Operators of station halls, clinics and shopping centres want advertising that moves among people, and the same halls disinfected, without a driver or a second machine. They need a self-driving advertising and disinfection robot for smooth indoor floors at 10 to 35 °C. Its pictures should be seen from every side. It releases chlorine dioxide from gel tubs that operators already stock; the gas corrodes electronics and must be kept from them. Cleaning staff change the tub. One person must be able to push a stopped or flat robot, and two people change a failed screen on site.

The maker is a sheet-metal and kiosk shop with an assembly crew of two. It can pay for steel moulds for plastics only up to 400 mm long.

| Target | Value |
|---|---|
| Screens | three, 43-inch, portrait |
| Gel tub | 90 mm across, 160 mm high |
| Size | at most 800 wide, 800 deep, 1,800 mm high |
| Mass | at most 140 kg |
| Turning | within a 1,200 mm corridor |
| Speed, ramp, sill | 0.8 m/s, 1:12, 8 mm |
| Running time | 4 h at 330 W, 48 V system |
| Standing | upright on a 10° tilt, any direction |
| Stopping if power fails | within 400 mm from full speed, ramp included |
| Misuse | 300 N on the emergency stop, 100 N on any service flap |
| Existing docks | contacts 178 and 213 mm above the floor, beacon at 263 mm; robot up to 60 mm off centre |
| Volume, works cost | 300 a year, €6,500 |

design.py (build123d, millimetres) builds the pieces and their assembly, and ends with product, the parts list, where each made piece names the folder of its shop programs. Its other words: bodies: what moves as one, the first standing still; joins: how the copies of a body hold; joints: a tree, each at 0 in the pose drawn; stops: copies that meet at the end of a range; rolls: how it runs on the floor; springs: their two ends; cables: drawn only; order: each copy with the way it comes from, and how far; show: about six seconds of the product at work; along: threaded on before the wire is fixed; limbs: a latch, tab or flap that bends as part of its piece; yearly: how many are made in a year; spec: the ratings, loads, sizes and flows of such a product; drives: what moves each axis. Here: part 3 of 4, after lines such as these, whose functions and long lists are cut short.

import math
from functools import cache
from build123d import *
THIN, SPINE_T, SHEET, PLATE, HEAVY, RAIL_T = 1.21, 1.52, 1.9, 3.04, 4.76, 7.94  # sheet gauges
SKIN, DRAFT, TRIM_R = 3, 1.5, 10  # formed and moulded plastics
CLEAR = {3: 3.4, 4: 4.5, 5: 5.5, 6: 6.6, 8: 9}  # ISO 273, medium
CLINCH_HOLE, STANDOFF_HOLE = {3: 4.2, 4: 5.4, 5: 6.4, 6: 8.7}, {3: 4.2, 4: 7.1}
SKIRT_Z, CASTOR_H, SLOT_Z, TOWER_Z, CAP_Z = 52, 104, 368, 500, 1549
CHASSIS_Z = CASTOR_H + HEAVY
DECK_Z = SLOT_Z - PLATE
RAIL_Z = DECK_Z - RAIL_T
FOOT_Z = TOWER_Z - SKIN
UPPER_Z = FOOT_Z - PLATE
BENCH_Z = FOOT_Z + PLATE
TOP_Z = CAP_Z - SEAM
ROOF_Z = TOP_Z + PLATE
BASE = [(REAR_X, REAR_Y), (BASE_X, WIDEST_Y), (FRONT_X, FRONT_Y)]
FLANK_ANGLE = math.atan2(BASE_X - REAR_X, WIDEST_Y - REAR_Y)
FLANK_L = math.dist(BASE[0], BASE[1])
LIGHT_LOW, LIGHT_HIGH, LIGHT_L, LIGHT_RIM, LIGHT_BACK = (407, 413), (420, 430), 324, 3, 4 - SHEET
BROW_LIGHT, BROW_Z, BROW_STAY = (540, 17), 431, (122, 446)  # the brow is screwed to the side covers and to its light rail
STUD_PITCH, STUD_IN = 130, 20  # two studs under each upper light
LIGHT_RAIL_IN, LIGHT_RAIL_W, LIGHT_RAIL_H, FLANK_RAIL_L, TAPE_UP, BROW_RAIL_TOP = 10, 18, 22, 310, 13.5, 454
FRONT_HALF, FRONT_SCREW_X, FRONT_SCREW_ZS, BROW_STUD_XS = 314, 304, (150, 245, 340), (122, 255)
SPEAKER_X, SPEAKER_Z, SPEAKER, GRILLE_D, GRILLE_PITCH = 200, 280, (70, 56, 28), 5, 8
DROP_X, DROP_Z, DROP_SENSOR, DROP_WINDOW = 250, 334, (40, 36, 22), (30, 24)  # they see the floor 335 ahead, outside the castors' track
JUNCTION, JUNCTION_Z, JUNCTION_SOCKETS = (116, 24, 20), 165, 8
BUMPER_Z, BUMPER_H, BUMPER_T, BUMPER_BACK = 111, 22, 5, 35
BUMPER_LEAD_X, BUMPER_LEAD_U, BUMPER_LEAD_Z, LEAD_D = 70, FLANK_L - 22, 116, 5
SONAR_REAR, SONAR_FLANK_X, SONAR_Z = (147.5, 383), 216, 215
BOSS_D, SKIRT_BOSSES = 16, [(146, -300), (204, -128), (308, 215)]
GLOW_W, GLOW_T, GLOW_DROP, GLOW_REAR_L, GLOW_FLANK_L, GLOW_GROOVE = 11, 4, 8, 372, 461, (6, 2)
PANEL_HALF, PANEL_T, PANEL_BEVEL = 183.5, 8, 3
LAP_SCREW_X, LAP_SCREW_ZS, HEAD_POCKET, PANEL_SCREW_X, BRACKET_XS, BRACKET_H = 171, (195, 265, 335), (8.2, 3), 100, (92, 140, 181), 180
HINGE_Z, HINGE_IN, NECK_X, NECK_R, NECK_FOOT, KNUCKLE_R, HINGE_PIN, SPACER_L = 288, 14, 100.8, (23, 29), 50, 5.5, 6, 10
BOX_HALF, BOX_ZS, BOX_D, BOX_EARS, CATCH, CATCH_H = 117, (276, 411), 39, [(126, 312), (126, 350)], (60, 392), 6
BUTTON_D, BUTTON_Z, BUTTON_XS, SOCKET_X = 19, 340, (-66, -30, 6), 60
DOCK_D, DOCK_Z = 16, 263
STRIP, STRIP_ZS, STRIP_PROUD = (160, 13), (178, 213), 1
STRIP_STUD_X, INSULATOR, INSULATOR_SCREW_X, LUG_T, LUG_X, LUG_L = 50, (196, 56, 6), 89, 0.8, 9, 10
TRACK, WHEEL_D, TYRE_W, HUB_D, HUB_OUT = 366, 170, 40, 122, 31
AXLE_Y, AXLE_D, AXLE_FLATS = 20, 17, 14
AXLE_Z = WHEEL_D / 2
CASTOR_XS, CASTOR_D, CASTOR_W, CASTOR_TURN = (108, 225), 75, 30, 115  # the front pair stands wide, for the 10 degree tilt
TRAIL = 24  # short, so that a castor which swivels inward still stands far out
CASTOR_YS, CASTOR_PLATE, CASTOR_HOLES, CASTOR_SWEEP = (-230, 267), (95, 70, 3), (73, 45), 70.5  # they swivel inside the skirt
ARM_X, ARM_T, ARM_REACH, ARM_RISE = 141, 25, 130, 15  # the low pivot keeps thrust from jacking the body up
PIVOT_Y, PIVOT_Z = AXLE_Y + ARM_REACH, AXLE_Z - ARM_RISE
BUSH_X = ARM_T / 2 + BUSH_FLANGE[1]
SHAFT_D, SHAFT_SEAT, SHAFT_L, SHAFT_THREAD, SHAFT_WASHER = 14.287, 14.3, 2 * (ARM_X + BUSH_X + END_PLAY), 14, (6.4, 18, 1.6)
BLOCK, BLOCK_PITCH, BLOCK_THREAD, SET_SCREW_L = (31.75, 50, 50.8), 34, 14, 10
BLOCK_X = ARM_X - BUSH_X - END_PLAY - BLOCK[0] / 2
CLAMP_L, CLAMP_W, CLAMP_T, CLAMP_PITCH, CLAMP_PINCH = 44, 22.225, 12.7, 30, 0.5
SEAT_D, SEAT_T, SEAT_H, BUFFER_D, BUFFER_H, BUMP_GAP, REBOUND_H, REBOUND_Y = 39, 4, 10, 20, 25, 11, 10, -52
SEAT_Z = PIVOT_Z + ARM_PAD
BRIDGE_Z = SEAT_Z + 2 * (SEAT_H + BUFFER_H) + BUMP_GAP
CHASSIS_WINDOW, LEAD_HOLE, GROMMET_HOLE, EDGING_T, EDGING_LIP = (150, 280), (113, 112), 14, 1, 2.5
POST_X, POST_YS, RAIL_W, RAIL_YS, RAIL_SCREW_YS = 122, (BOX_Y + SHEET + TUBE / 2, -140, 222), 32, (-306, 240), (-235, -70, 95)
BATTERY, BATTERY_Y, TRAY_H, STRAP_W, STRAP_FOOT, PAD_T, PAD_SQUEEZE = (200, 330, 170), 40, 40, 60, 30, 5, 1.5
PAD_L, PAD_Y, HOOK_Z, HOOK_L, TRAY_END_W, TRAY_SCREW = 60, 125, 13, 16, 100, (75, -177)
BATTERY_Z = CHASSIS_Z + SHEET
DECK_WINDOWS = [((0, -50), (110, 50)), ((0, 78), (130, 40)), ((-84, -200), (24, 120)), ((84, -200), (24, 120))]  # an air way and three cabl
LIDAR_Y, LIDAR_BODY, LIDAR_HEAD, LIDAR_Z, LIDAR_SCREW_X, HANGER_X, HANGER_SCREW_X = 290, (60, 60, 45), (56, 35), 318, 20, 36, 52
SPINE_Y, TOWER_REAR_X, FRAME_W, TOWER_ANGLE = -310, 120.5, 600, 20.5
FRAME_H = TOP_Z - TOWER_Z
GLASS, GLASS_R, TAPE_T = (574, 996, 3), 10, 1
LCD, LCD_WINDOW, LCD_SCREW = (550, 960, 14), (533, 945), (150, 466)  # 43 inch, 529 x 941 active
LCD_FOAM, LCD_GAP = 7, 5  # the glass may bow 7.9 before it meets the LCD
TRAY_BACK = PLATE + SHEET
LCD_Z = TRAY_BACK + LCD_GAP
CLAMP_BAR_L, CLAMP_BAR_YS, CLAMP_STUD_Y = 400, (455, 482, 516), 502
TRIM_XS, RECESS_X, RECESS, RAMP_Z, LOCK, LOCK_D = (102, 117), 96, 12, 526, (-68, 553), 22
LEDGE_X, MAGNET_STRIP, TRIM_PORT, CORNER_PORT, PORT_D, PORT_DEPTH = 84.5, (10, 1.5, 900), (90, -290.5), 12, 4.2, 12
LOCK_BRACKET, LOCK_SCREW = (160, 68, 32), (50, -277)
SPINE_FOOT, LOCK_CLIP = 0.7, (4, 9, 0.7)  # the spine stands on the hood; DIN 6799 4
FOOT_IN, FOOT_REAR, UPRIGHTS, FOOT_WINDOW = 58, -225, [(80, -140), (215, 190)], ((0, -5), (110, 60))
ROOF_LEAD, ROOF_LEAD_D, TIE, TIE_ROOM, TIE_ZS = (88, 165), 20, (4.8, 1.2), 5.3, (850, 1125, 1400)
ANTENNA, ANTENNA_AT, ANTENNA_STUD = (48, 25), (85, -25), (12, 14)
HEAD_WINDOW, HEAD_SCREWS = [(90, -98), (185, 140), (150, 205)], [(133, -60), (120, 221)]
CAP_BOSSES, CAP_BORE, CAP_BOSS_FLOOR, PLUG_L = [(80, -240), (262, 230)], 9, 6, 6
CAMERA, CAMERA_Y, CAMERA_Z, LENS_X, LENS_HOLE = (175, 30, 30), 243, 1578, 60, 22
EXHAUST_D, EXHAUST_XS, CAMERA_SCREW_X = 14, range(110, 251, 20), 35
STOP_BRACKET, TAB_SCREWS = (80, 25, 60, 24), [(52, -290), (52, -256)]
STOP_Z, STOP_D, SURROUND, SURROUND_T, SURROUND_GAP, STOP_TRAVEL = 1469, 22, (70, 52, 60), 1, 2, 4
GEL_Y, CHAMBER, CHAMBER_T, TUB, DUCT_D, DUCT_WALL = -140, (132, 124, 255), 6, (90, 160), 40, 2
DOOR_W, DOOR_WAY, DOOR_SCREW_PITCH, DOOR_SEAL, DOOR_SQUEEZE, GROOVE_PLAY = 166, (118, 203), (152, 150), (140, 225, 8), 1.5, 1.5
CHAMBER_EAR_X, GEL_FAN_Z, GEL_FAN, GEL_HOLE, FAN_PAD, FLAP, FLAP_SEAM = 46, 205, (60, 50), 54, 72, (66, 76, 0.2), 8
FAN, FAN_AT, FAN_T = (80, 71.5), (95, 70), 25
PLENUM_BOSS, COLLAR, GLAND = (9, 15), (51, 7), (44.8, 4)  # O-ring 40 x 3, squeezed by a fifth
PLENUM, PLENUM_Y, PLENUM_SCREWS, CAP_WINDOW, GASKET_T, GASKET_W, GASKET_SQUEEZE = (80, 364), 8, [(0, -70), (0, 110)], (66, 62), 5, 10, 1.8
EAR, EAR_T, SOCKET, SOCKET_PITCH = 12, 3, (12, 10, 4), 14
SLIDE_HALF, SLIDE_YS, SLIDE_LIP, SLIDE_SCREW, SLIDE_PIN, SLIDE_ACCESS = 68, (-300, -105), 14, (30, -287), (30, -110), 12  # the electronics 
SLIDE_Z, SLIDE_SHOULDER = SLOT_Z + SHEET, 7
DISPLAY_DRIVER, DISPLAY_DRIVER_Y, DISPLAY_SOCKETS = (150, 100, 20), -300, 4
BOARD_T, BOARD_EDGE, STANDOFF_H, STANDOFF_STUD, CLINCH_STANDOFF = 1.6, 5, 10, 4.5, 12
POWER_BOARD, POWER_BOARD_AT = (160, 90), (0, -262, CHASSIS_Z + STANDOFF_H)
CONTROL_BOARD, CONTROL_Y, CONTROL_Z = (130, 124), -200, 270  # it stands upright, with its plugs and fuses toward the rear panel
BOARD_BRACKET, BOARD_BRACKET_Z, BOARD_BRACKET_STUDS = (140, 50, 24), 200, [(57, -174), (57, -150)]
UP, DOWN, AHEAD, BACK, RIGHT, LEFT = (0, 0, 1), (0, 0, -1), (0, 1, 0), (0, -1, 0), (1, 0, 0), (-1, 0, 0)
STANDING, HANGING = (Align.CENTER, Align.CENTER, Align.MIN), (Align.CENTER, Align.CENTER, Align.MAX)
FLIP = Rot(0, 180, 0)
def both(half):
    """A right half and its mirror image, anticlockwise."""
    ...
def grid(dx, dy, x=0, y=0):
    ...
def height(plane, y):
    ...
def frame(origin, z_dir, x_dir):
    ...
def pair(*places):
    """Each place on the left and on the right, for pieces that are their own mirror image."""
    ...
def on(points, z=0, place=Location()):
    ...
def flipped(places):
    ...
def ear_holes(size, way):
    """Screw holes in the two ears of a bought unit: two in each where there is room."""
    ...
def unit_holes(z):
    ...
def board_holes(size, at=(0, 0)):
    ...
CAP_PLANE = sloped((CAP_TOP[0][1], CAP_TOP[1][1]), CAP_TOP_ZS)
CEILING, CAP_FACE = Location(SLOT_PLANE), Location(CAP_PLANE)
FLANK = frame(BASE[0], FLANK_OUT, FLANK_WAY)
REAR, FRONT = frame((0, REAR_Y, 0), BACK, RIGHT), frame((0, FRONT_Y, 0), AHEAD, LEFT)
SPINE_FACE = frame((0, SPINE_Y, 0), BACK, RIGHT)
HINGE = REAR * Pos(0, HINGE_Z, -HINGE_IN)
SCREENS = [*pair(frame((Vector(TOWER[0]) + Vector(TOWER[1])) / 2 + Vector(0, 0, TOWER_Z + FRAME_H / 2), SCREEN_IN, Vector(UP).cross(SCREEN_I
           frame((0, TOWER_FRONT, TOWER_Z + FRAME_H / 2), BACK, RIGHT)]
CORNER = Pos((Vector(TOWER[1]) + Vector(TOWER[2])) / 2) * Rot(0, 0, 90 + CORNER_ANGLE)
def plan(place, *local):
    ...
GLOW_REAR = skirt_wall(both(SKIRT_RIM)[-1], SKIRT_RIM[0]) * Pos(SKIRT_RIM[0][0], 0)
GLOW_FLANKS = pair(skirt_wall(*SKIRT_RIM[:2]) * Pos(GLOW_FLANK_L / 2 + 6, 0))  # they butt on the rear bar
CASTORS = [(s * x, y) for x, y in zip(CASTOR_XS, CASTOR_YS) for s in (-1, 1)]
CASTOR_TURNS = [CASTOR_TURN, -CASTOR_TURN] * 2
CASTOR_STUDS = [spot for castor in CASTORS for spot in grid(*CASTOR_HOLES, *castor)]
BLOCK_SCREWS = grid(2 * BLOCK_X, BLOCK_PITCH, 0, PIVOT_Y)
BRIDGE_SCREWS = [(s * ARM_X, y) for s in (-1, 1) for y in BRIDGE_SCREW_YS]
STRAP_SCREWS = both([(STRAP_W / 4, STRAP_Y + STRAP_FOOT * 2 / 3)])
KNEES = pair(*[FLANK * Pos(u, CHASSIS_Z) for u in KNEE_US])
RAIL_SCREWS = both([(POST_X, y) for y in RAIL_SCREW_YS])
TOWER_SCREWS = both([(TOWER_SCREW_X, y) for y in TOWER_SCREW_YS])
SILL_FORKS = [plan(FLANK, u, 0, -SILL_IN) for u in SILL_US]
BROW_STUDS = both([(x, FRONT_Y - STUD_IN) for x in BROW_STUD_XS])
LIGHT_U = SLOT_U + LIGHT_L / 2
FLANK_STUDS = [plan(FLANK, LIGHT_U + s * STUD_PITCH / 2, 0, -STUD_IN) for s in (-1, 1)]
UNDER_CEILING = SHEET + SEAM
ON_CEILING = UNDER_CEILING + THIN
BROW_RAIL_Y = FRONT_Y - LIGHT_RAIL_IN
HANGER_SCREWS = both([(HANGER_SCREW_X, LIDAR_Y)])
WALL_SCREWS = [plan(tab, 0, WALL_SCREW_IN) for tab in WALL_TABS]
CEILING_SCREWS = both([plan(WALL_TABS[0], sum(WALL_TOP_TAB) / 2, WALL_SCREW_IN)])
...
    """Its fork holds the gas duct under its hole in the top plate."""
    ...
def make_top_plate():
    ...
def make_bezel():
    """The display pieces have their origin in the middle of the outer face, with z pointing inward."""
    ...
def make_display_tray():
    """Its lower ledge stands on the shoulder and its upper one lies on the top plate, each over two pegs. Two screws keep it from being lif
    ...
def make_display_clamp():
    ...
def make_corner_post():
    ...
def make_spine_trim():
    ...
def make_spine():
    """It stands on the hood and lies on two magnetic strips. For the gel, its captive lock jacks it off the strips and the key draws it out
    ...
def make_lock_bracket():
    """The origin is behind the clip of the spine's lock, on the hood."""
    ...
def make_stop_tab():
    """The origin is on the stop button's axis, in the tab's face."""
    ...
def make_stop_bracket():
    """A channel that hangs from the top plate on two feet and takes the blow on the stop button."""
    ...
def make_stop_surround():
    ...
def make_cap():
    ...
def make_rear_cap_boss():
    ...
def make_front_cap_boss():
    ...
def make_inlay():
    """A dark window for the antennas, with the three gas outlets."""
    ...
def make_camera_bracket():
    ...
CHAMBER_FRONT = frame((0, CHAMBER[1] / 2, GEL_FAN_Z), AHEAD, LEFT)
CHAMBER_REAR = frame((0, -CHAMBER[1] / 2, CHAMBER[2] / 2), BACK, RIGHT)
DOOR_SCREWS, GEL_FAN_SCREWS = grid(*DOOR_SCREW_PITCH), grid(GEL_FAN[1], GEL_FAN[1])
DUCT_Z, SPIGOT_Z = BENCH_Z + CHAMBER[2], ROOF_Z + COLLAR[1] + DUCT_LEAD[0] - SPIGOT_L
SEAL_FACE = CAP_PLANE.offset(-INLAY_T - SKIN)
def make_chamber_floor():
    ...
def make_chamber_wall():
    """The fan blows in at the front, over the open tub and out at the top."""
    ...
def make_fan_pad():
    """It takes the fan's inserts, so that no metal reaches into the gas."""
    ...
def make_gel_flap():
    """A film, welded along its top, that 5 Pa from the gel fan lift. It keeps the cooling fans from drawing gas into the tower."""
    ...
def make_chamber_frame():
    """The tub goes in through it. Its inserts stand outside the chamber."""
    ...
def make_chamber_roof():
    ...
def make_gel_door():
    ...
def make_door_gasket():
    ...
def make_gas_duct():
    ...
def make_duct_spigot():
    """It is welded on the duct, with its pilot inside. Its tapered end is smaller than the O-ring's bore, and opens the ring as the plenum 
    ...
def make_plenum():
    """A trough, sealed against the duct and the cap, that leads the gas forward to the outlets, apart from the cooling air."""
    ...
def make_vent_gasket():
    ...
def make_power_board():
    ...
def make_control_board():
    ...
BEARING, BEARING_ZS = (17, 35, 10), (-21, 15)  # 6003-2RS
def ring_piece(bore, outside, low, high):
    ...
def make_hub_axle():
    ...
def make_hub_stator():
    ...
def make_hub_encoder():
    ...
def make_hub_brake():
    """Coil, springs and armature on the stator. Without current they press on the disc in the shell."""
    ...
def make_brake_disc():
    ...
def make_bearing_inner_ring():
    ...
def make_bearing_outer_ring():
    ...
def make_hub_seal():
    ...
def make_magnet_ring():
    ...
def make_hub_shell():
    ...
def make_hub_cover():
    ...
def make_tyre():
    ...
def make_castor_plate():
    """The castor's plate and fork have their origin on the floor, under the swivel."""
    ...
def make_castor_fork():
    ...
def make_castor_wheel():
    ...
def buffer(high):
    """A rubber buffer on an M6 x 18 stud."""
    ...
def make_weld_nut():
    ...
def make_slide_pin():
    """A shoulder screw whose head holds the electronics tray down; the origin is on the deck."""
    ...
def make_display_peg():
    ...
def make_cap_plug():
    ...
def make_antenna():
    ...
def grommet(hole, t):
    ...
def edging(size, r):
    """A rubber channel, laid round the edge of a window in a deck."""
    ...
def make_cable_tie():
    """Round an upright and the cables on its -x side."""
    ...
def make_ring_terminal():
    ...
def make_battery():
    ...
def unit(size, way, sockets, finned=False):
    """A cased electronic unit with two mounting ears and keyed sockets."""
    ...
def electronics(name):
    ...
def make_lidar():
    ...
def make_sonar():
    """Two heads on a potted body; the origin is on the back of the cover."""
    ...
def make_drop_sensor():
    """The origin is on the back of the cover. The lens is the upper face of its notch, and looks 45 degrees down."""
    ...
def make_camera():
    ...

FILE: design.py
def make_cover_glass():
    with BuildPart() as glass:
        with BuildSketch(level(PLATE - TAPE_T)):
            RectangleRounded(*GLASS[:2], GLASS_R)
        extrude(amount=-GLASS[2])
    return glass.part


def make_glass_tape():
    with BuildPart() as tape:
        with BuildSketch(level(PLATE)):
            RectangleRounded(GLASS[0] - 4, GLASS[1] - 4, GLASS_R)
            Rectangle(LCD_WINDOW[0] + 4, LCD_WINDOW[1] + 4, mode=Mode.SUBTRACT)
        extrude(amount=-TAPE_T)
    return tape.part


def make_lcd_foam():
    with BuildPart() as foam:
        with BuildSketch(level(TRAY_BACK)):
            Rectangle(*LCD[:2])
            Rectangle(LCD_WINDOW[0] + 1, LCD_WINDOW[1] + 1, mode=Mode.SUBTRACT)
        extrude(amount=LCD_FOAM)
    return foam.part


LCD_THREADS = grid(2 * LCD_SCREW[0], 2 * LCD_SCREW[1]) + [(x, y + DISPLAY_DRIVER_Y) for x, y in ear_holes(DISPLAY_DRIVER, "x")]


def make_lcd():
    with BuildPart() as lcd:
        with Locations((0, 0, LCD_Z)):
            Box(*LCD, align=STANDING)
        bores(on(LCD_THREADS, LCD_Z + LCD[2]), 4, 6)
    return lcd.part


def fan(size, pitch):
    with BuildPart() as case:
        with BuildSketch():
            RectangleRounded(size, size, 4)
            Circle(size / 2 - 2, mode=Mode.SUBTRACT)
            Circle(size / 5)
            with PolarLocations(size / 3, 7):
                Rectangle(size / 3, 3, rotation=15)
            holes(grid(pitch, pitch), CLEAR[4])
        extrude(amount=FAN_T)
    return case.part


def make_gel_tub():
    r, high = TUB[0] / 2, TUB[1]
    with BuildPart() as tub:
        turned([(0, 0), (r - 5, 0), (r, high), (r - 1.5, high), (r - 2.5, high - 20), (0, high - 20)])
    return tub.part


def panel_part(thread, bezel, length, proud=2, bore=0):
    """A threaded barrel that is held in a panel by its bezel and a nut."""
    with BuildPart() as barrel:
        turned([(0, -length), (thread / 2, -length), (thread / 2, 0), (bezel / 2, 0), (bezel / 2 - 0.5, proud), (0, proud)])
        if bore:
            bores([Pos(0, 0, proud)], *bore)
    return barrel.part


def make_stop_button():
    with BuildPart() as button:
        turned([(0, -8), (5.95, -8), (5.95, STOP_TRAVEL + 1), (STOP_D / 2, STOP_TRAVEL + 1), (STOP_D / 2, STOP_TRAVEL + 4), (STOP_D / 2 - 2, STOP_TRAVEL + 6), (0, STOP_TRAVEL + 6)])
    return button.part


def make_spine_lock():
    """A clip in its groove keeps it in the spine, and its pointed tip finds the nut."""
    neck, groove = LOCK_CLIP[0] / 2, (-SPINE_T, -SPINE_T - LOCK_CLIP[2] - 0.1)
    with BuildPart() as lock:
        turned([(0, -12), (1.5, -12), (3, -9.5), (3, groove[1]), (neck, groove[1]), (neck, groove[0]), (3, groove[0]), (3, 0),
                (LOCK_D / 2, 0), (LOCK_D / 2, 4), (LOCK_D / 2 - 1.5, 5.5), (0, 5.5)])
        with Locations((0, 0, 5.5)):
            Box(1.5, 8, 3, align=HANGING, mode=Mode.SUBTRACT)
    return lock.part


def make_thumb_screw():
    with BuildPart() as screw:
        turned([(0, -12), (2, -12), (2, 0), (4, 0), (4, 6), (8, 6), (8, 9.5), (0, 9.5)])
    return screw.part


def make_corner_bumper():
    line = [tuple(Vector(BASE[1]) + (Vector(BASE[2]) - Vector(BASE[1])) * 0.95)[:2], BASE[1], plan(FLANK, FLANK_L - BUMPER_BACK, 0)]
    with BuildPart() as bumper:
        extrude(folded(line, BUMPER_T, bend_radius(SHEET) + SHEET), amount=BUMPER_H / 2, both=True)
        outer = [face for face in bumper.faces() if abs(face.center().Z) < 1 and face.normal_at().X > 0.8]
        fillet([edge for face in outer for edge in face.edges() if abs(edge.center().Z) > 1], 4)
    return bumper.part


def make_front_bumper():
    with BuildPart() as bumper:
        Box(2 * FRONT_HALF, BUMPER_H, BUMPER_T, align=STANDING)
        fillet(bumper.edges().filter_by(Axis.X).group_by(Axis.Z)[-1], 4)
    return bumper.part


def tape(length, wide, thick):
    with BuildPart() as band:
        Box(length, wide, thick, align=STANDING)
    return band.part


def hexagon(flats, z, high, mode=Mode.ADD):
    corners = [(flats / math.sqrt(3) * math.cos(k * math.pi / 3), flats / math.sqrt(3) * math.sin(k * math.pi / 3)) for k in range(6)]
    extrude(level(z) * outline(corners), amount=high, mode=mode)


def nut(d, flats, high):
    with BuildPart() as piece:
        hexagon(flats, 0, high)
        Hole(d / 2)
    return piece.part


def make_standoff():
    with BuildPart() as standoff:
        hexagon(5.5, 0, STANDOFF_H)
        Cylinder(1.5, STANDOFF_STUD, align=HANGING)
        bores([Pos(0, 0, STANDOFF_H)], 3, 7)
    return standoff.part


@cache
def standard(name):
    """Screws, nuts, studs, inserts, clips and pins, from their catalogue names."""
    kind, size = name.split()
    d, length = ([float(v) for v in size.lstrip("M").split("x")] + [0])[:2]
    r = d / 2
    if kind in ("ISO4032", "ISO10511"):
        return nut(d, {4: 7, 6: 10, 8: 13}[d], 0.8 * d if kind == "ISO4032" else {4: 5, 6: 7, 8: 9.2}[d])
    with BuildPart() as piece:
        shank = [(0, -length), (r, -length), (r, 0)]
        if kind == "ISO7380":
            head, high = {3: 2.85, 4: 3.8, 5: 4.75, 6: 5.25, 8: 7}[d], 0.55 * d
            turned([*shank, (head, 0), (head, 0.15 * high), (0.85 * head, 0.55 * high), (0.5 * head, high), (0, high)])
            hexagon(0.6 * d, high, -0.3 * d, Mode.SUBTRACT)
        elif kind == "ISO4762":
            head = {4: 3.5, 5: 4.25, 6: 5, 8: 6.5}[d]
            turned([*shank, (head, 0), (head, d), (0, d)])
            hexagon(0.75 * d, d, -d / 2, Mode.SUBTRACT)
        elif kind == "ISO10642":
            turned([*shank[:2], (r, -0.62 * d), (1.12 * d, 0), (0, 0)])
            hexagon(2, 0, -1.2, Mode.SUBTRACT)
        elif kind == "ISO4026":
            turned([(0, -length), (r - 0.6, -length), (r, 0.6 - length), (r, 0), (0, 0)])
            hexagon(d / 2, 0, -0.6 * d, Mode.SUBTRACT)
        elif kind == "TAPPING":
            turned([(0, -length), (0.1 * d, -length), (r, 0.8 * d - length), (r, 0), (0.95 * d, 0), (0.95 * d, d / 2), (0.6 * d, 0.83 * d), (0, 0.83 * d)])
        elif kind == "CLINCH":
            (body, high), hole = {3: (6.3, 1.5), 4: (7.9, 2), 5: (8.7, 2), 6: (11, 4)}[d], CLINCH_HOLE[d] / 2
            turned([(r, -0.9), (hole, -0.9), (hole, 0), (body / 2, 0), (body / 2, high), (r, high)])
        elif kind == "ORING":
            Torus((d + length) / 2, length / 2)
        elif kind == "STANDOFF":
            turned([(r, 0), (STANDOFF_HOLE[d] / 2, 0), (STANDOFF_HOLE[d] / 2, length), (r, length)])
        elif kind == "DIN6799":
            turned([(r, 0), (LOCK_CLIP[1] / 2, 0), (LOCK_CLIP[1] / 2, LOCK_CLIP[2]), (r, LOCK_CLIP[2])])
            with Locations((d, 0)):
                Box(2 * d, 0.85 * d, 2, mode=Mode.SUBTRACT)
        elif kind == "INSERT":
            turned([(r, -length), (r + 0.5, -length), (r + 0.5, 0), (r, 0)])
        else:
            Cylinder(r, length, align=STANDING)
    return piece.part


# ================================================================ Where the copies stand: left before right

ARMS = [frame((s * ARM_X, PIVOT_Y, PIVOT_Z), RIGHT, AHEAD) for s in (-1, 1)]
BLOCKS = [Pos(s * BLOCK_X, PIVOT_Y, CASTOR_H) * Rot(0, 0, 90 - s * 90) for s in (-1, 1)]
HUBS = pair(frame((TRACK / 2, AXLE_Y, AXLE_Z), RIGHT, AHEAD))
SEATS = [place for s in (-1, 1) for place in (Pos(s * ARM_X, AXLE_Y, SEAT_Z), Pos(s * ARM_X, AXLE_Y, BRIDGE_Z) * FLIP)]
CLAMP_Z = AXLE_Z - AXLE_FLATS / 2 - CLAMP_T
SHAFT_ENDS = pair(frame((SHAFT_L / 2, PIVOT_Y, PIVOT_Z), RIGHT, AHEAD))
SWIVELS = [Pos(spot) * Rot(0, 0, turn) for spot, turn in zip(CASTORS, CASTOR_TURNS)]
ROLLERS = [swivel * frame((0, -TRAIL, CASTOR_D / 2), RIGHT, AHEAD) for swivel in SWIVELS]
BOX = REAR * Pos(0, 0, -PANEL_T)
NECK = HINGE * frame((NECK_X, 0, 0), RIGHT, AHEAD)

BOX_BACK = BOX * Pos(0, 0, SHEET - BOX_D)
BUTTONS = on([(x, BUTTON_Z) for x in (*BUTTON_XS, SOCKET_X)], 0, BOX_BACK)
STOP = SPINE_FACE * Pos(0, STOP_Z)
CHAMBER_AT = Pos(0, GEL_Y, BENCH_Z)
FAN_PAD_AT, DOOR_AT = CHAMBER_AT * CHAMBER_FRONT, CHAMBER_AT * CHAMBER_REAR
GEL_FAN_AT, FLAP_AT = FAN_PAD_AT * Pos(0, 0, CHAMBER_T), FAN_PAD_AT * Pos(0, (FLAP[1] - FLAP[0]) / 2, -CHAMBER_T) * FLIP
BATTERY_AT = Pos(0, BATTERY_Y, BATTERY_Z)
BROW_LIGHT_AT = FRONT * Pos(0, BROW_LIGHT_Z)
LIGHTS = pair(LIGHT)
FLANK_RAILS = pair(CEILING * Pos(*plan(FLANK, LIGHT_U, 0, -STUD_IN), ON_CEILING) * Rot(0, 0, -90 - math.degrees(FLANK_ANGLE)))
UPPER_TAPES = [rail * frame((0, STUD_IN - LIGHT_RAIL_IN, TAPE_UP), AHEAD, RIGHT) for rail in FLANK_RAILS]
BROW_TAPE = frame((0, BROW_RAIL_Y, BROW_LIGHT_Z), AHEAD, RIGHT)
BUMPER_LEADS = [*pair(FLANK * Pos(BUMPER_LEAD_U, BUMPER_LEAD_Z)), FRONT * Pos(-BUMPER_LEAD_X, BUMPER_LEAD_Z)]
SONARS = [*pair(REAR * Pos(*SONAR_REAR, -SHEET), FLANK * Pos(SONAR_U, SONAR_Z, -SHEET)), FRONT * Pos(0, SONAR_Z, -SHEET)]
SPEAKERS = flipped(on(both([(SPEAKER_X, SPEAKER_Z)]), -SHEET, FRONT))
DROP_SENSORS, JUNCTION_AT = flipped(on(both([(DROP_X, DROP_Z)]), -SHEET, FRONT)), FRONT * Pos(0, JUNCTION_Z, -SHEET) * FLIP
SPINE_BACK = SPINE_Y + RECESS + SPINE_T
LOCK_AT = frame((LOCK[0], SPINE_Y + RECESS, LOCK[1]), BACK, RIGHT)
CAMERA_AT = frame((0, CAMERA_Y, CAMERA_Z), AHEAD, RIGHT)
LCD_BACK = LCD_Z + LCD[2]
STRIP_BACK, INSULATOR_BACK = STRIP_PROUD - PLATE, -PANEL_T - INSULATOR[2]
LUGS = flipped(on(STRIP_STUDS[2:], INSULATOR_BACK - 3.2, REAR))  # on ISO 4032 M4 nuts
TIES = [Pos(*spot, z) * Rot(0, 0, 180 * (spot[0] < 0)) for spot in both(UPRIGHTS)[:3] for z in TIE_ZS]


def each_screen(points, z):
    return [place for screen in SCREENS for place in on(points, z, screen)]


def in_sides(points, z, place=Location()):
    """Places in the two side covers: those of the left cover first."""
    places = pair(*on(points, z, place))
    return places[0::2] + places[1::2]


# Screws without a locknut go in with medium threadlocker, except those in plastics.
HARDWARE = {
    "Castor stud": ("STUD M6x16", flipped(on(CASTOR_STUDS, CHASSIS_Z))),
    "Castor nut": ("ISO10511 M6", flipped(on(CASTOR_STUDS, CASTOR_H - CASTOR_PLATE[2]))),
    "Buffer nut": ("ISO10511 M6", flipped(on(both([(ARM_X, REBOUND_Y)]), CASTOR_H))),
    "Block screw": ("ISO4762 M6x16", on(BLOCK_SCREWS, CHASSIS_Z)),
    "Shaft screw": ("ISO7380 M6x12", [end * Pos(0, 0, SHAFT_WASHER[2]) for end in SHAFT_ENDS]),
    "Shaft set screw": (f"ISO4026 M5x{SET_SCREW_L}", flipped(on(both([(BLOCK_X, PIVOT_Y)]), PIVOT_Z - SHAFT_D / 2 - SET_SCREW_L))),
    "Clamp screw": ("ISO4762 M6x25", flipped(on(grid(2 * ARM_X, CLAMP_PITCH, 0, AXLE_Y), CLAMP_Z))),
    "Bridge screw": ("ISO7380 M8x40", on(BRIDGE_SCREWS, CHASSIS_Z + HEAVY)),  # long enough to draw the free spring down
    "Bridge nut": ("ISO10511 M8", flipped(on(BRIDGE_SCREWS, CASTOR_H))),
    "Tray screw": ("ISO7380 M5x8", on(both([TRAY_SCREW]), 0, BATTERY_AT)),
    "Strap screw": ("ISO7380 M5x10", on(STRAP_SCREWS, SHEET, BATTERY_AT)),
    "Chassis screw": ("ISO7380 M4x8", on(unit_holes(CHASSIS_Z), CHASSIS_Z + EAR_T)),
    "Board screw": ("ISO7380 M3x6", on(board_holes(POWER_BOARD), BOARD_T, Pos(POWER_BOARD_AT)) + on(board_holes(CONTROL_BOARD), BOARD_T, CONTROL_BOARD_AT)),
    "Skirt screw": ("TAPPING 4.2x16", on(both(SKIRT_BOSSES), CHASSIS_Z)),
    "Hanger nut": ("CLINCH M3", flipped(on(HANGER_SCREWS, DECK_Z - SHEET))),
    "Hanger screw": ("ISO10642 M3x8", on(HANGER_SCREWS, SLOT_Z)),
    "Lidar screw": ("ISO7380 M4x8", flipped(on(both([(LIDAR_SCREW_X, LIDAR_Y)]), LIDAR_Z - SHEET))),
    "Deck nut": ("CLINCH M4", flipped(on(unit_holes(SLOT_Z) + WALL_SCREWS + both([SLIDE_SCREW, SLIDE_PIN]), DECK_Z))),
    "Clinch standoff": (f"STANDOFF M3x{CLINCH_STANDOFF}", on(board_holes(CONTROL_BOARD), -CLINCH_STANDOFF, CONTROL_BOARD_AT)),
    "Board bracket stud": ("STUD M4x12", flipped(on(both(BOARD_BRACKET_STUDS), SLOT_Z))),
    "Board bracket nut": ("ISO10511 M4", flipped(on(both(BOARD_BRACKET_STUDS), DECK_Z - SHEET))),
    "Computer stud": ("STUD M4x12", on(unit_holes(SLIDE_Z), SLOT_Z)),
    "Computer nut": ("ISO10511 M4", on(unit_holes(SLIDE_Z), SLIDE_Z + EAR_T)),
    "Slide screw": ("ISO7380 M4x8", on(both([SLIDE_SCREW]), SLIDE_Z)),
    "Deck screw": ("ISO7380 M4x8", on(unit_holes(SLOT_Z), SLOT_Z + EAR_T)),
    "Wall screw": ("ISO7380 M4x8", on(WALL_SCREWS, SLOT_Z + THIN)),
    "Riser screw": ("ISO4762 M8x16", on(RAIL_SCREWS, SLOT_Z + PLATE)),
    "Sill pin": ("ISO2338 4x10", flipped(in_sides(SILL_FORKS[:2], SLOT_Z))),
    "Sill stud": ("STUD M4x12", flipped(in_sides(SILL_FORKS[2:], SLOT_Z))),
    "Sill nut": ("ISO10511 M4", flipped(in_sides(SILL_FORKS[2:], DECK_Z - SHEET))),  # just inside the front cover
    "Lap nut": ("CLINCH M4", flipped(in_sides(FRONT_SCREWS[3:] + BROW_SCREWS[1:], -2 * SHEET, FRONT))),
    "Front screw": ("ISO7380 M4x8", on(FRONT_SCREWS, 0, FRONT)),
    "Brow standoff": (f"STANDOFF M4x{LIGHT_RAIL_IN}", on(both([BROW_STAY]), -LIGHT_RAIL_IN - SHEET, FRONT)),
    "Brow screw": ("ISO7380 M4x6", on(BROW_SCREWS + both([BROW_STAY]), 0, FRONT)),
    "Wall nut": ("CLINCH M4", flipped(on(CEILING_SCREWS, UNDER_CEILING - THIN, CEILING))),
    "Ceiling screw": ("ISO7380 M4x6", on(CEILING_SCREWS, ON_CEILING, CEILING)),
    "Ceiling stud": ("STUD M4x12", on(BROW_STUDS + both(FLANK_STUDS), UNDER_CEILING, CEILING)),
    "Ceiling nut": ("ISO10511 M4", on(BROW_STUDS[1:3] + both(FLANK_STUDS), ON_CEILING + SHEET, CEILING) + on(BROW_STUDS[::3], ON_CEILING + SHEET + PLATE, CEILING)),
    "Speaker stud": ("STUD M4x12", flipped(on(SPEAKER_STUDS, 0, FRONT))),
    "Speaker nut": ("ISO10511 M4", flipped(on(SPEAKER_STUDS, -SHEET - EAR_T, FRONT))),
    "Front stud": ("STUD M4x12", flipped(on(SENSOR_STUDS, 0, FRONT))),
    "Front nut": ("ISO10511 M4", flipped(on(SENSOR_STUDS, -SHEET - EAR_T, FRONT))),
    "Bracket nut": ("CLINCH M4", flipped(in_sides(LAP_SCREWS[:3], -2 * SHEET, BOX))),
    "Cover screw": ("ISO7380 M4x6", in_sides(LAP_SCREWS[:3], 0, BOX)),
    "Panel nut": ("CLINCH M5", flipped(in_sides(PANEL_SCREWS[:1], -BOX_D - SHEET, BOX))),
    "Panel insert": ("INSERT M4x5", flipped(on(both(BOX_EARS) + INSULATOR_SCREWS, 0, BOX))),
    "Panel screw": ("ISO7380 M5x8", on(PANEL_SCREWS, 0, BOX_BACK)),
    "Box screw": ("ISO7380 M4x6", flipped(on(both(BOX_EARS), -SHEET, BOX))),
    "Insulator screw": ("ISO7380 M4x10", flipped(on(INSULATOR_SCREWS, INSULATOR_BACK, REAR))),
    "Strip nut": ("ISO4032 M4", flipped(on(STRIP_STUDS[2:], INSULATOR_BACK, REAR))),
    "Strip locknut": ("ISO10511 M4", flipped(on(STRIP_STUDS[:2], INSULATOR_BACK, REAR)) + [lug * Pos(0, 0, LUG_T) for lug in LUGS]),
    "Hinge pin": ("ISO2338 6x24", pair(NECK * Pos(0, 0, -RAIL_T / 2))),
    "Catch magnet": ("MAGNET 5x6", on([CATCH], 0, BOX)),
    "Post pin": ("ISO2338 4x30", on(PORTS, UPPER_Z)),
    "Upper deck nut": ("CLINCH M5", flipped(on(PEGS + HOOD_HOLES, UPPER_Z))),
    "Tower screw": ("ISO4762 M8x16", on(TOWER_SCREWS, BENCH_Z)),
    "Foot nut": ("CLINCH M4", flipped(on(unit_holes(BENCH_Z) + CHAMBER_SCREWS, FOOT_Z))),
    "Head nut": ("CLINCH M5", flipped(on(both(HEAD_SCREWS), TOP_Z - PLATE))),
    "Foot screw": ("ISO7380 M4x8", on(unit_holes(BENCH_Z), BENCH_Z + EAR_T)),
    "Chamber screw": ("ISO7380 M4x12", on(CHAMBER_SCREWS, BENCH_Z + CHAMBER_T)),
    "Chamber insert": ("INSERT M4x5", on(DOOR_SCREWS, 0, DOOR_AT) + on(GEL_FAN_SCREWS, 0, GEL_FAN_AT)),
    "Gel fan screw": ("ISO7380 M4x30", on(GEL_FAN_SCREWS, FAN_T, GEL_FAN_AT)),
    "Tray stud": ("STUD M4x12", each_screen(grid(2 * LCD_SCREW[0], 2 * CLAMP_STUD_Y), PLATE)),
    "Tray nut": ("CLINCH M5", flipped(on(PEGS + HANG_SCREWS, TOP_Z))),
    "Clamp nut": ("ISO10511 M4", each_screen(grid(2 * LCD_SCREW[0], 2 * CLAMP_STUD_Y), TRAY_BACK + SHEET)),
    "LCD screw": ("ISO7380 M4x6", each_screen(LCD_THREADS[:4], LCD_BACK + SHEET)),
    "Driver screw": ("ISO7380 M4x8", each_screen(LCD_THREADS[4:], LCD_BACK + EAR_T)),
    "Upper display screw": ("ISO7380 M5x10", on(HANG_SCREWS, ROOF_Z + SHEET)),
    "Head screw": ("ISO7380 M5x10", on(both(HEAD_SCREWS), ROOF_Z)),
    "Port screw": ("ISO7380 M5x12", on(PORTS, ROOF_Z)),
    "Lock clip": (f"DIN6799 {LOCK_CLIP[0]}", [LOCK_AT * Pos(0, 0, -SPINE_T - LOCK_CLIP[2])]),
    "Lock nut": ("CLINCH M6", [LOCK_AT * Pos(0, 0, -SPINE_T - LOCK_CLIP[2] - SHEET) * FLIP]),
    "Lock bracket screw": ("ISO7380 M5x10", on(both([LOCK_SCREW]), TOWER_Z + SHEET)),
    "Fan screw": ("ISO7380 M4x30", on(FAN_SCREWS, ROOF_Z + FAN_T)),
    "Roof nut": ("CLINCH M4", flipped(on(FAN_SCREWS + CAMERA_FEET + both(CAP_BOSSES), TOP_Z))),
    "Roof screw": ("ISO7380 M4x8", on(CAMERA_FEET, ROOF_Z + SHEET)),
    "Duct seal": ("ORING 40x3", [Pos(0, GEL_Y, ROOF_Z + GLAND[1] / 2)]),
    "Plenum screw": ("TAPPING 4.2x13", flipped(on(PLENUM_SCREWS, TOP_Z))),
    "Camera screw": ("ISO7380 M4x8", flipped(on(both([(CAMERA_SCREW_X / 2, 0)]), -SHEET, CAMERA_AT))),
    "Tab nut": ("CLINCH M4", flipped(on(both(TAB_SCREWS), TOP_Z - SHEET))),
    "Tab screw": ("ISO7380 M4x8", on(both(TAB_SCREWS), ROOF_Z)),
    "Cap screw": ("ISO7380 M4x12", on(both(CAP_BOSSES), ROOF_Z + CAP_BOSS_FLOOR)),
}


def copies(places, piece):
    return [place * piece for place in places]


def hardware(name):
    size, places = HARDWARE[name]
    return copies(places, standard(size))


if __name__ == "__main__":
    assembly = Compound(children=[
        Pos(0, 0, CASTOR_H) * make_chassis_plate(),  # Chassis plate-1
        *copies(pair(*on([(POST_X, y) for y in POST_YS], CHASSIS_Z)), make_post()),  # Post
        *copies(pair(Pos(POST_X, 0, RAIL_Z)), make_rail()),  # Rail
        *copies(KNEES, make_cover_knee()),  # Cover knee
        *copies([Pos(0, 0, LAP_SCREW_ZS[1]) * side for side in (FLIP, Location())], make_rear_bracket()),  # Rear bracket
        *copies(pair(Pos(*LEAD_HOLE, CASTOR_H)), grommet(GROMMET_HOLE, HEAVY)),  # Grommet
        *copies(on(CASTORS), make_castor_plate()),  # Castor plate
        *copies(SWIVELS, make_castor_fork()),  # Castor fork
        *copies(ROLLERS, make_castor_wheel()),  # Castor wheel
        *copies(BLOCKS, make_pivot_block()),  # Pivot block
        *copies(ARMS, make_swing_arm()),  # Swing arm
        *copies([arm * side * Pos(0, 0, -BUSH_X) for arm in ARMS for side in (Location(), FLIP)], make_pivot_bush()),  # Pivot bush
        frame((0, PIVOT_Y, PIVOT_Z), RIGHT, AHEAD) * make_pivot_shaft(),  # Pivot shaft-1
        *copies(SHAFT_ENDS, ring_piece(*SHAFT_WASHER[:2], 0, SHAFT_WASHER[2])),  # Shaft washer
        *copies(pair(Pos(ARM_X, AXLE_Y, CLAMP_Z)), make_axle_clamp()),  # Axle clamp
        *copies(SEATS, make_spring_seat()),  # Spring seat
        *copies([seat * Pos(0, 0, SEAT_H) for seat in SEATS], buffer(BUFFER_H)),  # Bump buffer
        *copies(pair(Pos(ARM_X, REBOUND_Y, CHASSIS_Z)), buffer(REBOUND_H)),  # Rebound buffer
        *copies(pair(Pos(ARM_X, AXLE_Y, SEAT_Z + SEAT_T)), make_spring()),  # Spring
        *copies(pair(Pos(ARM_X, 0, CHASSIS_Z)), make_spring_bridge()),  # Spring bridge
        *copies(HUBS, make_hub_axle()),  # Hub axle
        *copies(HUBS, make_hub_stator()),  # Hub stator
        *copies(HUBS, make_hub_encoder()),  # Hub encoder
        *copies(HUBS, make_hub_brake()),  # Hub brake
        *copies(HUBS, make_brake_disc()),  # Brake disc
        *copies([hub * Pos(0, 0, z) for hub in HUBS for z in BEARING_ZS], make_bearing_inner_ring()),  # Bearing inner ring
        *copies([hub * Pos(0, 0, z) for hub in HUBS for z in BEARING_ZS], make_bearing_outer_ring()),  # Bearing outer ring
        *copies(HUBS, make_hub_seal()),  # Hub seal
        *copies(HUBS, make_magnet_ring()),  # Magnet ring
        *copies(HUBS, make_hub_shell()),  # Hub shell
        *copies(HUBS, make_hub_cover()),  # Hub cover
        *copies(HUBS, make_tyre()),  # Tyre
        Pos(0, BATTERY_Y, CHASSIS_Z) * make_battery_tray(),  # Battery tray-1
        BATTERY_AT * make_battery(),  # Battery-1
        *copies(on([(0, s * PAD_Y) for s in (-1, 1)], BATTERY[2] - PAD_SQUEEZE, BATTERY_AT), make_battery_pad()),  # Battery pad
        BATTERY_AT * make_battery_strap(),  # Battery strap-1
        electronics("Servo driver"),  # Servo driver-1
        electronics("Display converter"),  # Display converter-1
        electronics("Logic converter"),  # Logic converter-1
        electronics("Main contactor"),  # Main contactor-1
        electronics("Drive contactor"),  # Drive contactor-1
        electronics("Main fuse"),  # Main fuse-1
        electronics("Release pack"),  # Release pack-1
        electronics("Computer"),  # Computer-1
        electronics("Inertial unit"),  # Inertial unit-1
        electronics("Media player"),  # Media player-1
        electronics("Network switch"),  # Network switch-1
        electronics("Router"),  # Router-1
        electronics("Amplifier"),  # Amplifier-1
        electronics("Display fuse"),  # Display fuse-1
        *copies(on(board_holes(POWER_BOARD, POWER_BOARD_AT), CHASSIS_Z), make_standoff()),  # Standoff
        Pos(POWER_BOARD_AT) * make_power_board(),  # Power board-1
        CONTROL_BOARD_AT * make_control_board(),  # Control board-1
        Pos(0, BOARD_BRACKET_Y, DECK_Z) * make_board_bracket(),  # Board bracket-1
        Pos(0, 0, SLOT_Z) * make_electronics_tray(),  # Electronics tray-1
        *copies(on(both([SLIDE_PIN]), SLOT_Z), make_slide_pin()),  # Slide pin
        make_skirt(),  # Skirt-1
        *copies(flipped(on(both(SKIRT_BOSSES), CASTOR_H)), make_skirt_boss()),  # Skirt boss
        GLOW_REAR * make_rear_light_bar(),  # Rear light bar-1
        *copies(GLOW_FLANKS, make_flank_light_bar()),  # Flank light bar
        GLOW_REAR * tape(GLOW_REAR_L - 14, 5, 1.5),  # Rear LED tape-1
        *copies(GLOW_FLANKS, tape(GLOW_FLANK_L - 14, 5, 1.5)),  # Flank LED tape
        Pos(0, 0, DECK_Z) * make_sensor_deck(),  # Sensor deck-1
        Pos(*DECK_WINDOWS[1][0], DECK_Z) * edging(DECK_WINDOWS[1][1], 10),  # Front edging-1
        *copies(on([centre for centre, _ in DECK_WINDOWS[2:]], DECK_Z), edging(DECK_WINDOWS[2][1], 10)),  # Side edging
        Pos(0, LIDAR_Y, LIDAR_Z) * make_lidar_hanger(),  # Lidar hanger-1
        Pos(0, LIDAR_Y, LIDAR_Z) * make_lidar(),  # Lidar-1
        Pos(0, 0, SLOT_Z) * make_slot_wall(),  # Slot wall-1
        CEILING * Pos(0, 0, UNDER_CEILING) * make_slot_ceiling(),  # Slot ceiling-1
        *copies(FLANK_RAILS, make_flank_light_rail()),  # Flank light rail
        make_brow_light_rail(),  # Brow light rail-1
        Pos(0, 0, SLOT_Z) * make_left_riser(),  # Left riser-1
        Pos(0, 0, SLOT_Z) * make_right_riser(),  # Right riser-1
        *copies(flipped(on(TOWER_SCREWS, UPPER_Z - PLATE)), make_weld_nut()),  # Weld nut
        make_left_cover(),  # Left cover-1
        make_right_cover(),  # Right cover-1
        LIGHTS[0] * make_left_diffuser(),  # Left diffuser-1
        LIGHTS[1] * make_right_diffuser(),  # Right diffuser-1
        *copies(UPPER_TAPES, tape(LIGHT_L - 24, 8, 1.5)),  # Upper LED tape
        FRONT * make_brow(),  # Brow-1
        BROW_LIGHT_AT * make_brow_diffuser(),  # Brow diffuser-1
        BROW_TAPE * tape(BROW_LIGHT[0] - 20, 8, 1.5),  # Brow LED tape-1
        FRONT * make_front_cover(),  # Front cover-1
        *copies(SPEAKERS, unit(SPEAKER, "x", 1)),  # Speaker
        *copies(DROP_SENSORS, make_drop_sensor()),  # Drop sensor
        JUNCTION_AT * unit(JUNCTION, "x", JUNCTION_SOCKETS),  # Front junction-1
        *copies([Pos(0, 0, BUMPER_Z) * side for side in (FLIP, Location())], make_corner_bumper()),  # Corner bumper
        FRONT * Pos(0, BUMPER_Z) * make_front_bumper(),  # Front bumper-1
        *copies(SONARS, make_sonar()),  # Ultrasonic sensor
        REAR * make_rear_panel(),  # Rear panel-1
        HINGE * make_hatch(),  # Hatch-1
        *copies([NECK * Pos(0, 0, z) for z in (-2 * NECK_X, 0)], make_hatch_hinge()),  # Hatch hinge
        *copies(pair(NECK * Pos(0, 0, RAIL_T / 2)), ring_piece(HINGE_PIN + 0.2, 10, 0, SPACER_L)),  # Hinge spacer
        BOX * make_switch_box(),  # Switch box-1
        *copies(BUTTONS[:2], panel_part(BUTTON_D, 22, 32)),  # Latching button
        BUTTONS[2] * panel_part(BUTTON_D, 22, 32),  # Reset button-1
        BUTTONS[3] * panel_part(BUTTON_D, 22, 24, bore=(12, 10)),  # Charge socket-1
        *copies([button * Pos(0, 0, -SHEET) * FLIP for button in BUTTONS], nut(BUTTON_D, 22, 3)),  # Button nut
        REAR * Pos(0, DOCK_Z) * panel_part(DOCK_D - 2, DOCK_D, 36, proud=1),  # Docking sensor-1
        BOX * Pos(0, DOCK_Z) * FLIP * nut(DOCK_D - 2, 19, 4),  # Sensor nut-1
        REAR * Pos(0, INSULATOR_Z, -PANEL_T) * make_insulator(),  # Insulator-1
        *copies(on([(0, z) for z in STRIP_ZS], STRIP_PROUD, REAR), make_charging_strip()),  # Charging strip
        *copies(flipped(on(STRIP_STUDS, STRIP_BACK, REAR)), standard("STUD M4x22")),  # Contact stud
        *copies(LUGS, make_ring_terminal()),  # Ring terminal
        Pos(0, 0, UPPER_Z) * make_upper_deck(),  # Upper deck-1
        make_shoulder(),  # Shoulder-1
        make_hood(),  # Hood-1
        *copies(on(PEGS, TOWER_Z) + on(PEGS, ROOF_Z), make_display_peg()),  # Display peg
        Pos(0, 0, FOOT_Z) * make_tower_foot(),  # Tower foot-1
        Pos(*FOOT_WINDOW[0], FOOT_Z) * edging(FOOT_WINDOW[1], 12),  # Foot edging-1
        *copies(TIES, make_cable_tie()),  # Cable tie
        *copies(on(both(UPRIGHTS), BENCH_Z), make_upright()),  # Upright
        Pos(0, 0, TOP_Z - PLATE) * make_tower_head(),  # Tower head-1
        Pos(0, 0, TOP_Z) * make_top_plate(),  # Top plate-1
        *copies(pair(Pos(*ROOF_LEAD, TOP_Z)), grommet(ROOF_LEAD_D, PLATE)),  # Roof grommet
        *copies(pair(Pos(*ANTENNA_AT, ROOF_Z)), make_antenna()),  # Antenna
        *copies(pair(Pos(*ANTENNA_AT, TOP_Z) * FLIP), nut(ANTENNA_STUD[0], 17, 4)),  # Antenna nut
        *copies(SCREENS, make_bezel()),  # Bezel
        *copies(SCREENS, make_display_tray()),  # Display tray
        *copies(SCREENS, make_glass_tape()),  # Glass tape
        *copies(SCREENS, make_cover_glass()),  # Cover glass
        *copies(SCREENS, make_lcd_foam()),  # LCD foam
        *copies(SCREENS, make_lcd()),  # LCD module
        *copies([screen * Rot(0, 0, turn) for screen in SCREENS for turn in (0, 180)], make_display_clamp()),  # Display clamp
        *copies(each_screen([(0, DISPLAY_DRIVER_Y)], LCD_BACK), unit(DISPLAY_DRIVER, "x", DISPLAY_SOCKETS)),  # Display driver
        *copies(pair(Pos(0, 0, TOWER_Z + FRAME_H / 2) * CORNER), make_corner_post()),  # Corner post
        *copies([Pos(s * TRIM_PORT[0], TRIM_PORT[1], TOWER_Z + FRAME_H / 2) * Rot(0, 90 - s * 90, 0) for s in (-1, 1)], make_spine_trim()),  # Spine trim
        *copies(pair(frame((TRIM_PORT[0], SPINE_BACK + MAGNET_STRIP[1], RAMP_Z + 5 + MAGNET_STRIP[2] / 2), BACK, UP)), tape(MAGNET_STRIP[2], *MAGNET_STRIP[:2])),  # Magnetic strip

        Pos(0, SPINE_Y, 0) * make_spine(),  # Spine-1
        Pos(0, SPINE_BACK + LOCK_CLIP[2], TOWER_Z) * make_lock_bracket(),  # Lock bracket-1
        LOCK_AT * make_spine_lock(),  # Spine lock-1
        CHAMBER_AT * make_chamber_floor(),  # Chamber floor-1
        CHAMBER_AT * make_chamber_wall(),  # Chamber wall-1
        FAN_PAD_AT * make_fan_pad(),  # Fan pad-1
        FLAP_AT * make_gel_flap(),  # Gel flap-1
        DOOR_AT * make_chamber_frame(),  # Chamber frame-1
        Pos(0, GEL_Y, DUCT_Z - CHAMBER_T) * make_chamber_roof(),  # Chamber roof-1
        CHAMBER_AT * Pos(0, 0, CHAMBER_T) * make_gel_tub(),  # Gel tub-1
        DOOR_AT * make_gel_door(),  # Gel door-1
        DOOR_AT * Pos(0, 0, -DOOR_SQUEEZE) * make_door_gasket(),  # Door gasket-1
        *copies(on(DOOR_SCREWS, CHAMBER_T, DOOR_AT), make_thumb_screw()),  # Thumb screw
        GEL_FAN_AT * fan(*GEL_FAN),  # Gel fan-1
        Pos(0, GEL_Y, DUCT_Z) * make_gas_duct(),  # Gas duct-1
        Pos(0, GEL_Y, SPIGOT_Z) * make_duct_spigot(),  # Duct spigot-1
        Pos(0, 0, ROOF_Z) * make_plenum(),  # Plenum-1
        Location(SEAL_FACE) * Pos(0, PLENUM_Y, -GASKET_T) * make_vent_gasket(),  # Vent gasket-1
        *copies(pair(Pos(*FAN_AT, ROOF_Z)), fan(*FAN)),  # Cooling fan
        Pos(0, CAMERA_Y, ROOF_Z) * make_camera_bracket(),  # Camera bracket-1
        CAMERA_AT * make_camera(),  # Stereo camera-1
        STOP * make_stop_tab(),  # Stop tab-1
        STOP * make_stop_bracket(),  # Stop bracket-1
        STOP * make_stop_surround(),  # Stop surround-1
        STOP * panel_part(STOP_D, STOP_D + 3, 45, proud=1, bore=(12, 9 + STOP_TRAVEL)),  # Stop switch-1
        STOP * make_stop_button(),  # Stop button-1
        STOP * Pos(0, 0, -SURROUND_T - SKIN - SHEET) * FLIP * nut(STOP_D, 27, 5),  # Stop nut-1
        make_cap(),  # Cap-1
        *copies(pair(Pos(*CAP_BOSSES[0], ROOF_Z)), make_rear_cap_boss()),  # Rear cap boss
        *copies(pair(Pos(*CAP_BOSSES[1], ROOF_Z)), make_front_cap_boss()),  # Front cap boss
        *copies([Pos(x, y, height(CAP_PLANE, y - CAP_BORE / 2)) for x, y in both(CAP_BOSSES)], make_cap_plug()),  # Cap plug
        CAP_FACE * make_inlay(),  # Inlay-1
        *hardware("Castor stud"),  # Castor stud
        *hardware("Castor nut"),  # Castor nut
        *hardware("Buffer nut"),  # Buffer nut
        *hardware("Block screw"),  # Block screw
        *hardware("Shaft screw"),  # Shaft screw
        *hardware("Shaft set screw"),  # Shaft set screw
        *hardware("Clamp screw"),  # Clamp screw
        *hardware("Bridge screw"),  # Bridge screw
        *hardware("Bridge nut"),  # Bridge nut
        *hardware("Tray screw"),  # Tray screw
        *hardware("Strap screw"),  # Strap screw
        *hardware("Chassis screw"),  # Chassis screw
        *hardware("Board screw"),  # Board screw
        *hardware("Skirt screw"),  # Skirt screw
        *hardware("Hanger nut"),  # Hanger nut
        *hardware("Hanger screw"),  # Hanger screw
        *hardware("Lidar screw"),  # Lidar screw
        *hardware("Deck nut"),  # Deck nut
        *hardware("Clinch standoff"),  # Clinch standoff
        *hardware("Board bracket stud"),  # Board bracket stud
        *hardware("Board bracket nut"),  # Board bracket nut
        *hardware("Computer stud"),  # Computer stud
        *hardware("Computer nut"),  # Computer nut
        *hardware("Slide screw"),  # Slide screw
        *hardware("Deck screw"),  # Deck screw
        *hardware("Wall screw"),  # Wall screw
        *hardware("Riser screw"),  # Riser screw
        *hardware("Sill pin"),  # Sill pin
        *hardware("Sill stud"),  # Sill stud
        *hardware("Sill nut"),  # Sill nut
        *hardware("Lap nut"),  # Lap nut
        *hardware("Front screw"),  # Front screw
        *hardware("Brow standoff"),  # Brow standoff
        *hardware("Brow screw"),  # Brow screw
        *hardware("Wall nut"),  # Wall nut
        *hardware("Ceiling screw"),  # Ceiling screw
        *hardware("Ceiling stud"),  # Ceiling stud
        *hardware("Ceiling nut"),  # Ceiling nut
        *hardware("Speaker stud"),  # Speaker stud
        *hardware("Speaker nut"),  # Speaker nut
        *hardware("Front stud"),  # Front stud
        *hardware("Front nut"),  # Front nut
        *hardware("Bracket nut"),  # Bracket nut
        *hardware("Cover screw"),  # Cover screw
        *hardware("Panel nut"),  # Panel nut
        *hardware("Panel insert"),  # Panel insert
        *hardware("Panel screw"),  # Panel screw
        *hardware("Box screw"),  # Box screw
        *hardware("Insulator screw"),  # Insulator screw
        *hardware("Strip nut"),  # Strip nut
        *hardware("Strip locknut"),  # Strip locknut
        *hardware("Hinge pin"),  # Hinge pin
        *hardware("Catch magnet"),  # Catch magnet
        *hardware("Post pin"),  # Post pin
        *hardware("Upper deck nut"),  # Upper deck nut
        *hardware("Tower screw"),  # Tower screw
        *hardware("Foot nut"),  # Foot nut
        *hardware("Head nut"),  # Head nut
        *hardware("Foot screw"),  # Foot screw
        *hardware("Chamber screw"),  # Chamber screw
        *hardware("Chamber insert"),  # Chamber insert
        *hardware("Gel fan screw"),  # Gel fan screw
        *hardware("Tray stud"),  # Tray stud
        *hardware("Tray nut"),  # Tray nut
        *hardware("Clamp nut"),  # Clamp nut
        *hardware("LCD screw"),  # LCD screw
        *hardware("Driver screw"),  # Driver screw
        *hardware("Upper display screw"),  # Upper display screw
        *hardware("Head screw"),  # Head screw
        *hardware("Port screw"),  # Port screw
        *hardware("Lock clip"),  # Lock clip
        *hardware("Lock nut"),  # Lock nut
        *hardware("Lock bracket screw"),  # Lock bracket screw
        *hardware("Fan screw"),  # Fan screw
        *hardware("Roof nut"),  # Roof nut
        *hardware("Roof screw"),  # Roof screw
        *hardware("Duct seal"),  # Duct seal
        *hardware("Plenum screw"),  # Plenum screw
        *hardware("Camera screw"),  # Camera screw
        *hardware("Tab nut"),  # Tab nut
        *hardware("Tab screw"),  # Tab screw
        *hardware("Cap screw"),  # Cap screw
    ])


# ================================================================ The product

GREY, SILVER, BLACK, DARK = "#6e6c78 paint", "#c4c4c6 paint", "#1c1c1e paint", "#2a2a2c paint"
STEEL, SHEET_STEEL, ALU_SHEET = "mild steel S235", "steel DC01", "aluminium 5052-H32"
HUB_MOTOR = "hub servo motor 6.5 inch 48 V 250 W, 8 N m rated, 20 N m peak, 4096-count encoder, spring-applied 10 N m brake 48 V 12 W"
CASTOR = f"plate swivel castor 75 x 30, offset {TRAIL}, ball race, polyurethane, 60 kg"
STOP_SWITCH = "emergency stop switch 22 mm, latching, 2 NC, 24 V 3 A"

MADE = {
    "Chassis plate": (STEEL, BLACK), "Post": (STEEL, BLACK), "Rail": (STEEL, BLACK), "Cover knee": (STEEL, BLACK), "Rear bracket": (SHEET_STEEL, BLACK),
    "Sensor deck": (ALU_SHEET, BLACK), "Upper deck": (STEEL, BLACK),
    "Left riser": (STEEL, BLACK), "Right riser": (STEEL, BLACK), "Slot wall": (ALU_SHEET, BLACK), "Slot ceiling": (ALU_SHEET, BLACK), "Lidar hanger": (SHEET_STEEL, "zinc steel"),
    "Battery tray": (SHEET_STEEL, "zinc steel"), "Battery strap": (SHEET_STEEL, "zinc steel"), "Battery pad": ("foam", "dark grey foam"),
    "Pivot block": ("aluminium 6061-T6", "aluminium"), "Pivot shaft": ("hardened shaft steel", "steel"),
    "Swing arm": ("aluminium 6061-T6", "aluminium"), "Axle clamp": (STEEL, "zinc steel"), "Pivot bush": ("phosphor bronze", "bronze"),
    "Spring seat": ("acetal (POM)", "white plastic"), "Spring": ("spring steel", "blackened steel"), "Spring bridge": ("structural steel S355", "zinc steel"),
    "Power board": ("FR4", "green"), "Control board": ("FR4", "green"), **dict.fromkeys(("Electronics tray", "Board bracket", "Flank light rail", "Brow light rail"), (ALU_SHEET, "aluminium")),
    "Skirt": ("ABS", BLACK), "Skirt boss": ("ABS", "black plastic"), "Rear light bar": ("acrylic", "#b030e0 plastic"), "Flank light bar": ("acrylic", "#c82cc0 plastic"),
    "Left cover": (ALU_SHEET, "#55535f paint"), "Right cover": (ALU_SHEET, "#55535f paint"), "Front cover": (ALU_SHEET, "#55535f paint"), "Brow": (ALU_SHEET, "#55535f paint"),
    "Left diffuser": ("acrylic", "#ff2070 plastic"), "Right diffuser": ("acrylic", "#4a1ee6 plastic"), "Brow diffuser": ("acrylic", "#b030e0 plastic"),
    "Rear panel": ("ABS", SILVER), "Hatch": (SHEET_STEEL, SILVER), "Hatch hinge": (STEEL, SILVER), "Switch box": (SHEET_STEEL, BLACK),
    "Insulator": ("acetal (POM)", "black plastic"), "Charging strip": ("copper", "chrome"),  # bright nickel
    "Shoulder": ("ABS", "#55535f paint"), "Hood": ("ABS", SILVER),
    "Tower foot": (STEEL, BLACK), "Upright": (STEEL, BLACK), "Tower head": (STEEL, BLACK), "Top plate": (ALU_SHEET, "aluminium"),
    "Bezel": (ALU_SHEET, GREY), "Display tray": (ALU_SHEET, BLACK), "Display clamp": (ALU_SHEET, "aluminium"),
    "Corner post": ("aluminium 6063-T6", GREY), "Spine trim": ("aluminium 6063-T6", "#8e8c98 paint"), "Spine": (SHEET_STEEL, GREY), "Lock bracket": (SHEET_STEEL, "zinc steel"),
    **dict.fromkeys(("Chamber floor", "Chamber wall", "Chamber frame", "Chamber roof", "Fan pad", "Gel flap", "Gel door"), ("PP", "white plastic")),
    **dict.fromkeys(("Gas duct", "Duct spigot"), ("PP", "grey plastic")),
    "Plenum": ("PP", "black plastic"), "Vent gasket": ("foam", "dark grey foam"), "Door gasket": ("foam", "dark grey foam"),  # closed-cell EPDM
    "Camera bracket": (ALU_SHEET, "aluminium"), "Stop tab": ("ABS", BLACK), "Stop bracket": (SHEET_STEEL, "zinc steel"), "Stop surround": ("ABS", DARK),
    "Cap": ("ABS", DARK), "Rear cap boss": ("ABS", "black plastic"), "Front cap boss": ("ABS", "black plastic"), "Inlay": ("acrylic", "#12102a plastic"),
}


def bought(name, finish, grams, *threads, **more):
    return {"bought": name, "finish": finish, "grams": grams, **({"threads": list(threads)} if threads else {}), **more}


def thread(male, d, pitch, z0, z1, at=(0, 0)):
    return {"male": male, "d": d, "pitch": pitch, "from": [*at, z0], "to": [*at, z1]}


def led_tape(length):
    return bought(f"addressable RGB LED tape 12 V 5 W/m, {length} mm, self-adhesive", "white plastic", length / 30)


BOUGHT = {
    "Grommet": bought("rubber grommet 10 x 14", "black rubber", 1, material="rubber"), "Roof grommet": bought("rubber grommet 16 x 20", "black rubber", 1, material="rubber"),
    **{f"{name} edging": bought(f"rubber edge channel for 3 mm sheet, {length} mm", "black rubber", length / 100, material="rubber") for name, length in (("Front", 320), ("Side", 200), ("Foot", 320))},
    "Cable tie": bought("cable tie 4.8 x 160", "black plastic", 1, material="PA6"), "Ring terminal": bought("crimp ring terminal M4 for 2.5 mm2, angled", "chrome", 1, material="copper"),
    "Castor plate": bought(CASTOR, "zinc steel", 280),
    "Castor fork": bought(CASTOR, "blackened steel", 200), "Castor wheel": bought(CASTOR, "black rubber", 130),
    "Bump buffer": bought("rubber buffer 20 x 25 on stud M6 x 18", "black rubber", 16, thread(True, 6, 1, 0, -18)),
    "Rebound buffer": bought("rubber buffer 20 x 10 on stud M6 x 18", "black rubber", 10, thread(True, 6, 1, 0, -18)),
    "Hub axle": bought(HUB_MOTOR, "steel", 110), "Hub stator": bought(HUB_MOTOR, "copper", 1200), "Hub encoder": bought(HUB_MOTOR, "green plastic", 20),
    "Hub brake": bought(HUB_MOTOR, "zinc steel", 380), "Brake disc": bought(HUB_MOTOR, "steel", 90),
    "Bearing inner ring": bought(HUB_MOTOR, "steel", 14), "Bearing outer ring": bought(HUB_MOTOR, "steel", 25), "Hub seal": bought(HUB_MOTOR, "black plastic", 3),
    "Magnet ring": bought(HUB_MOTOR, "steel", 250), "Hub shell": bought(HUB_MOTOR, BLACK, 650), "Hub cover": bought(HUB_MOTOR, BLACK, 140), "Tyre": bought(HUB_MOTOR, "black rubber", 400),
    "Battery": bought("lithium battery pack 48 V 30 Ah with protection board, thermistor, fuse and CAN port", "#203a68 plastic", 12000),
    "Servo driver": bought("two-channel servo driver 48 V, 15 A rated, 30 A peak, CAN, with a brake output and a safety input for quick stop and reverse only", "black anodised aluminium", 450),
    "Display converter": bought("DC-DC converter 48 V to 24 V 350 W, with remote-on input and cut-out at 42 V", "aluminium", 750),
    "Logic converter": bought("DC-DC converter 48 V to 12 V 120 W, with remote-on input and cut-out at 42 V", "aluminium", 300),
    "Main contactor": bought("DC contactor 48 V 50 A, coil 48 V with suppressor, two NO auxiliary contacts", "black plastic", 180),
    "Drive contactor": bought("DC contactor 48 V 50 A, coil 12 V, with mirror contact", "black plastic", 180),
    "Main fuse": bought("fuse block with a MIDI fuse 58 V 40 A and a blade fuse 58 V 15 A", "black plastic", 60), "Display fuse": bought("fuse block with three blade fuses 32 V 5 A", "black plastic", 45),
    "Release pack": bought("lithium pack 7.4 V 2.5 Ah with charger for 48 V and step-up converter to 48 V 30 W, off without load", "black plastic", 170),
    "Front junction": bought("sensor junction box, 8 keyed ports", "black plastic", 70), "Drop sensor": bought("time-of-flight drop and obstacle sensor, 8 x 8 zones, 2 m, 5 V 0.2 W", "black plastic", 25),
    "Antenna": bought("Wi-Fi and 4G puck antenna 48 x 25 on a stud M12, with coaxial lead", "black plastic", 70, thread(True, ANTENNA_STUD[0], 1, 0, -ANTENNA_STUD[1])),
    "Antenna nut": bought("panel nut M12 x 1", "chrome", 4, thread(False, ANTENNA_STUD[0], 1, 0, 4)),
    "Slide pin": bought("shoulder screw M4 x 6, shoulder 7 x 2.2", "stainless steel", 3, thread(True, 4, 0.7, 0, -6), material="stainless steel 303"),
    "Shaft washer": bought("ISO 7093 washer 6.4 x 18 x 1.6", "zinc steel", 3, material=STEEL),
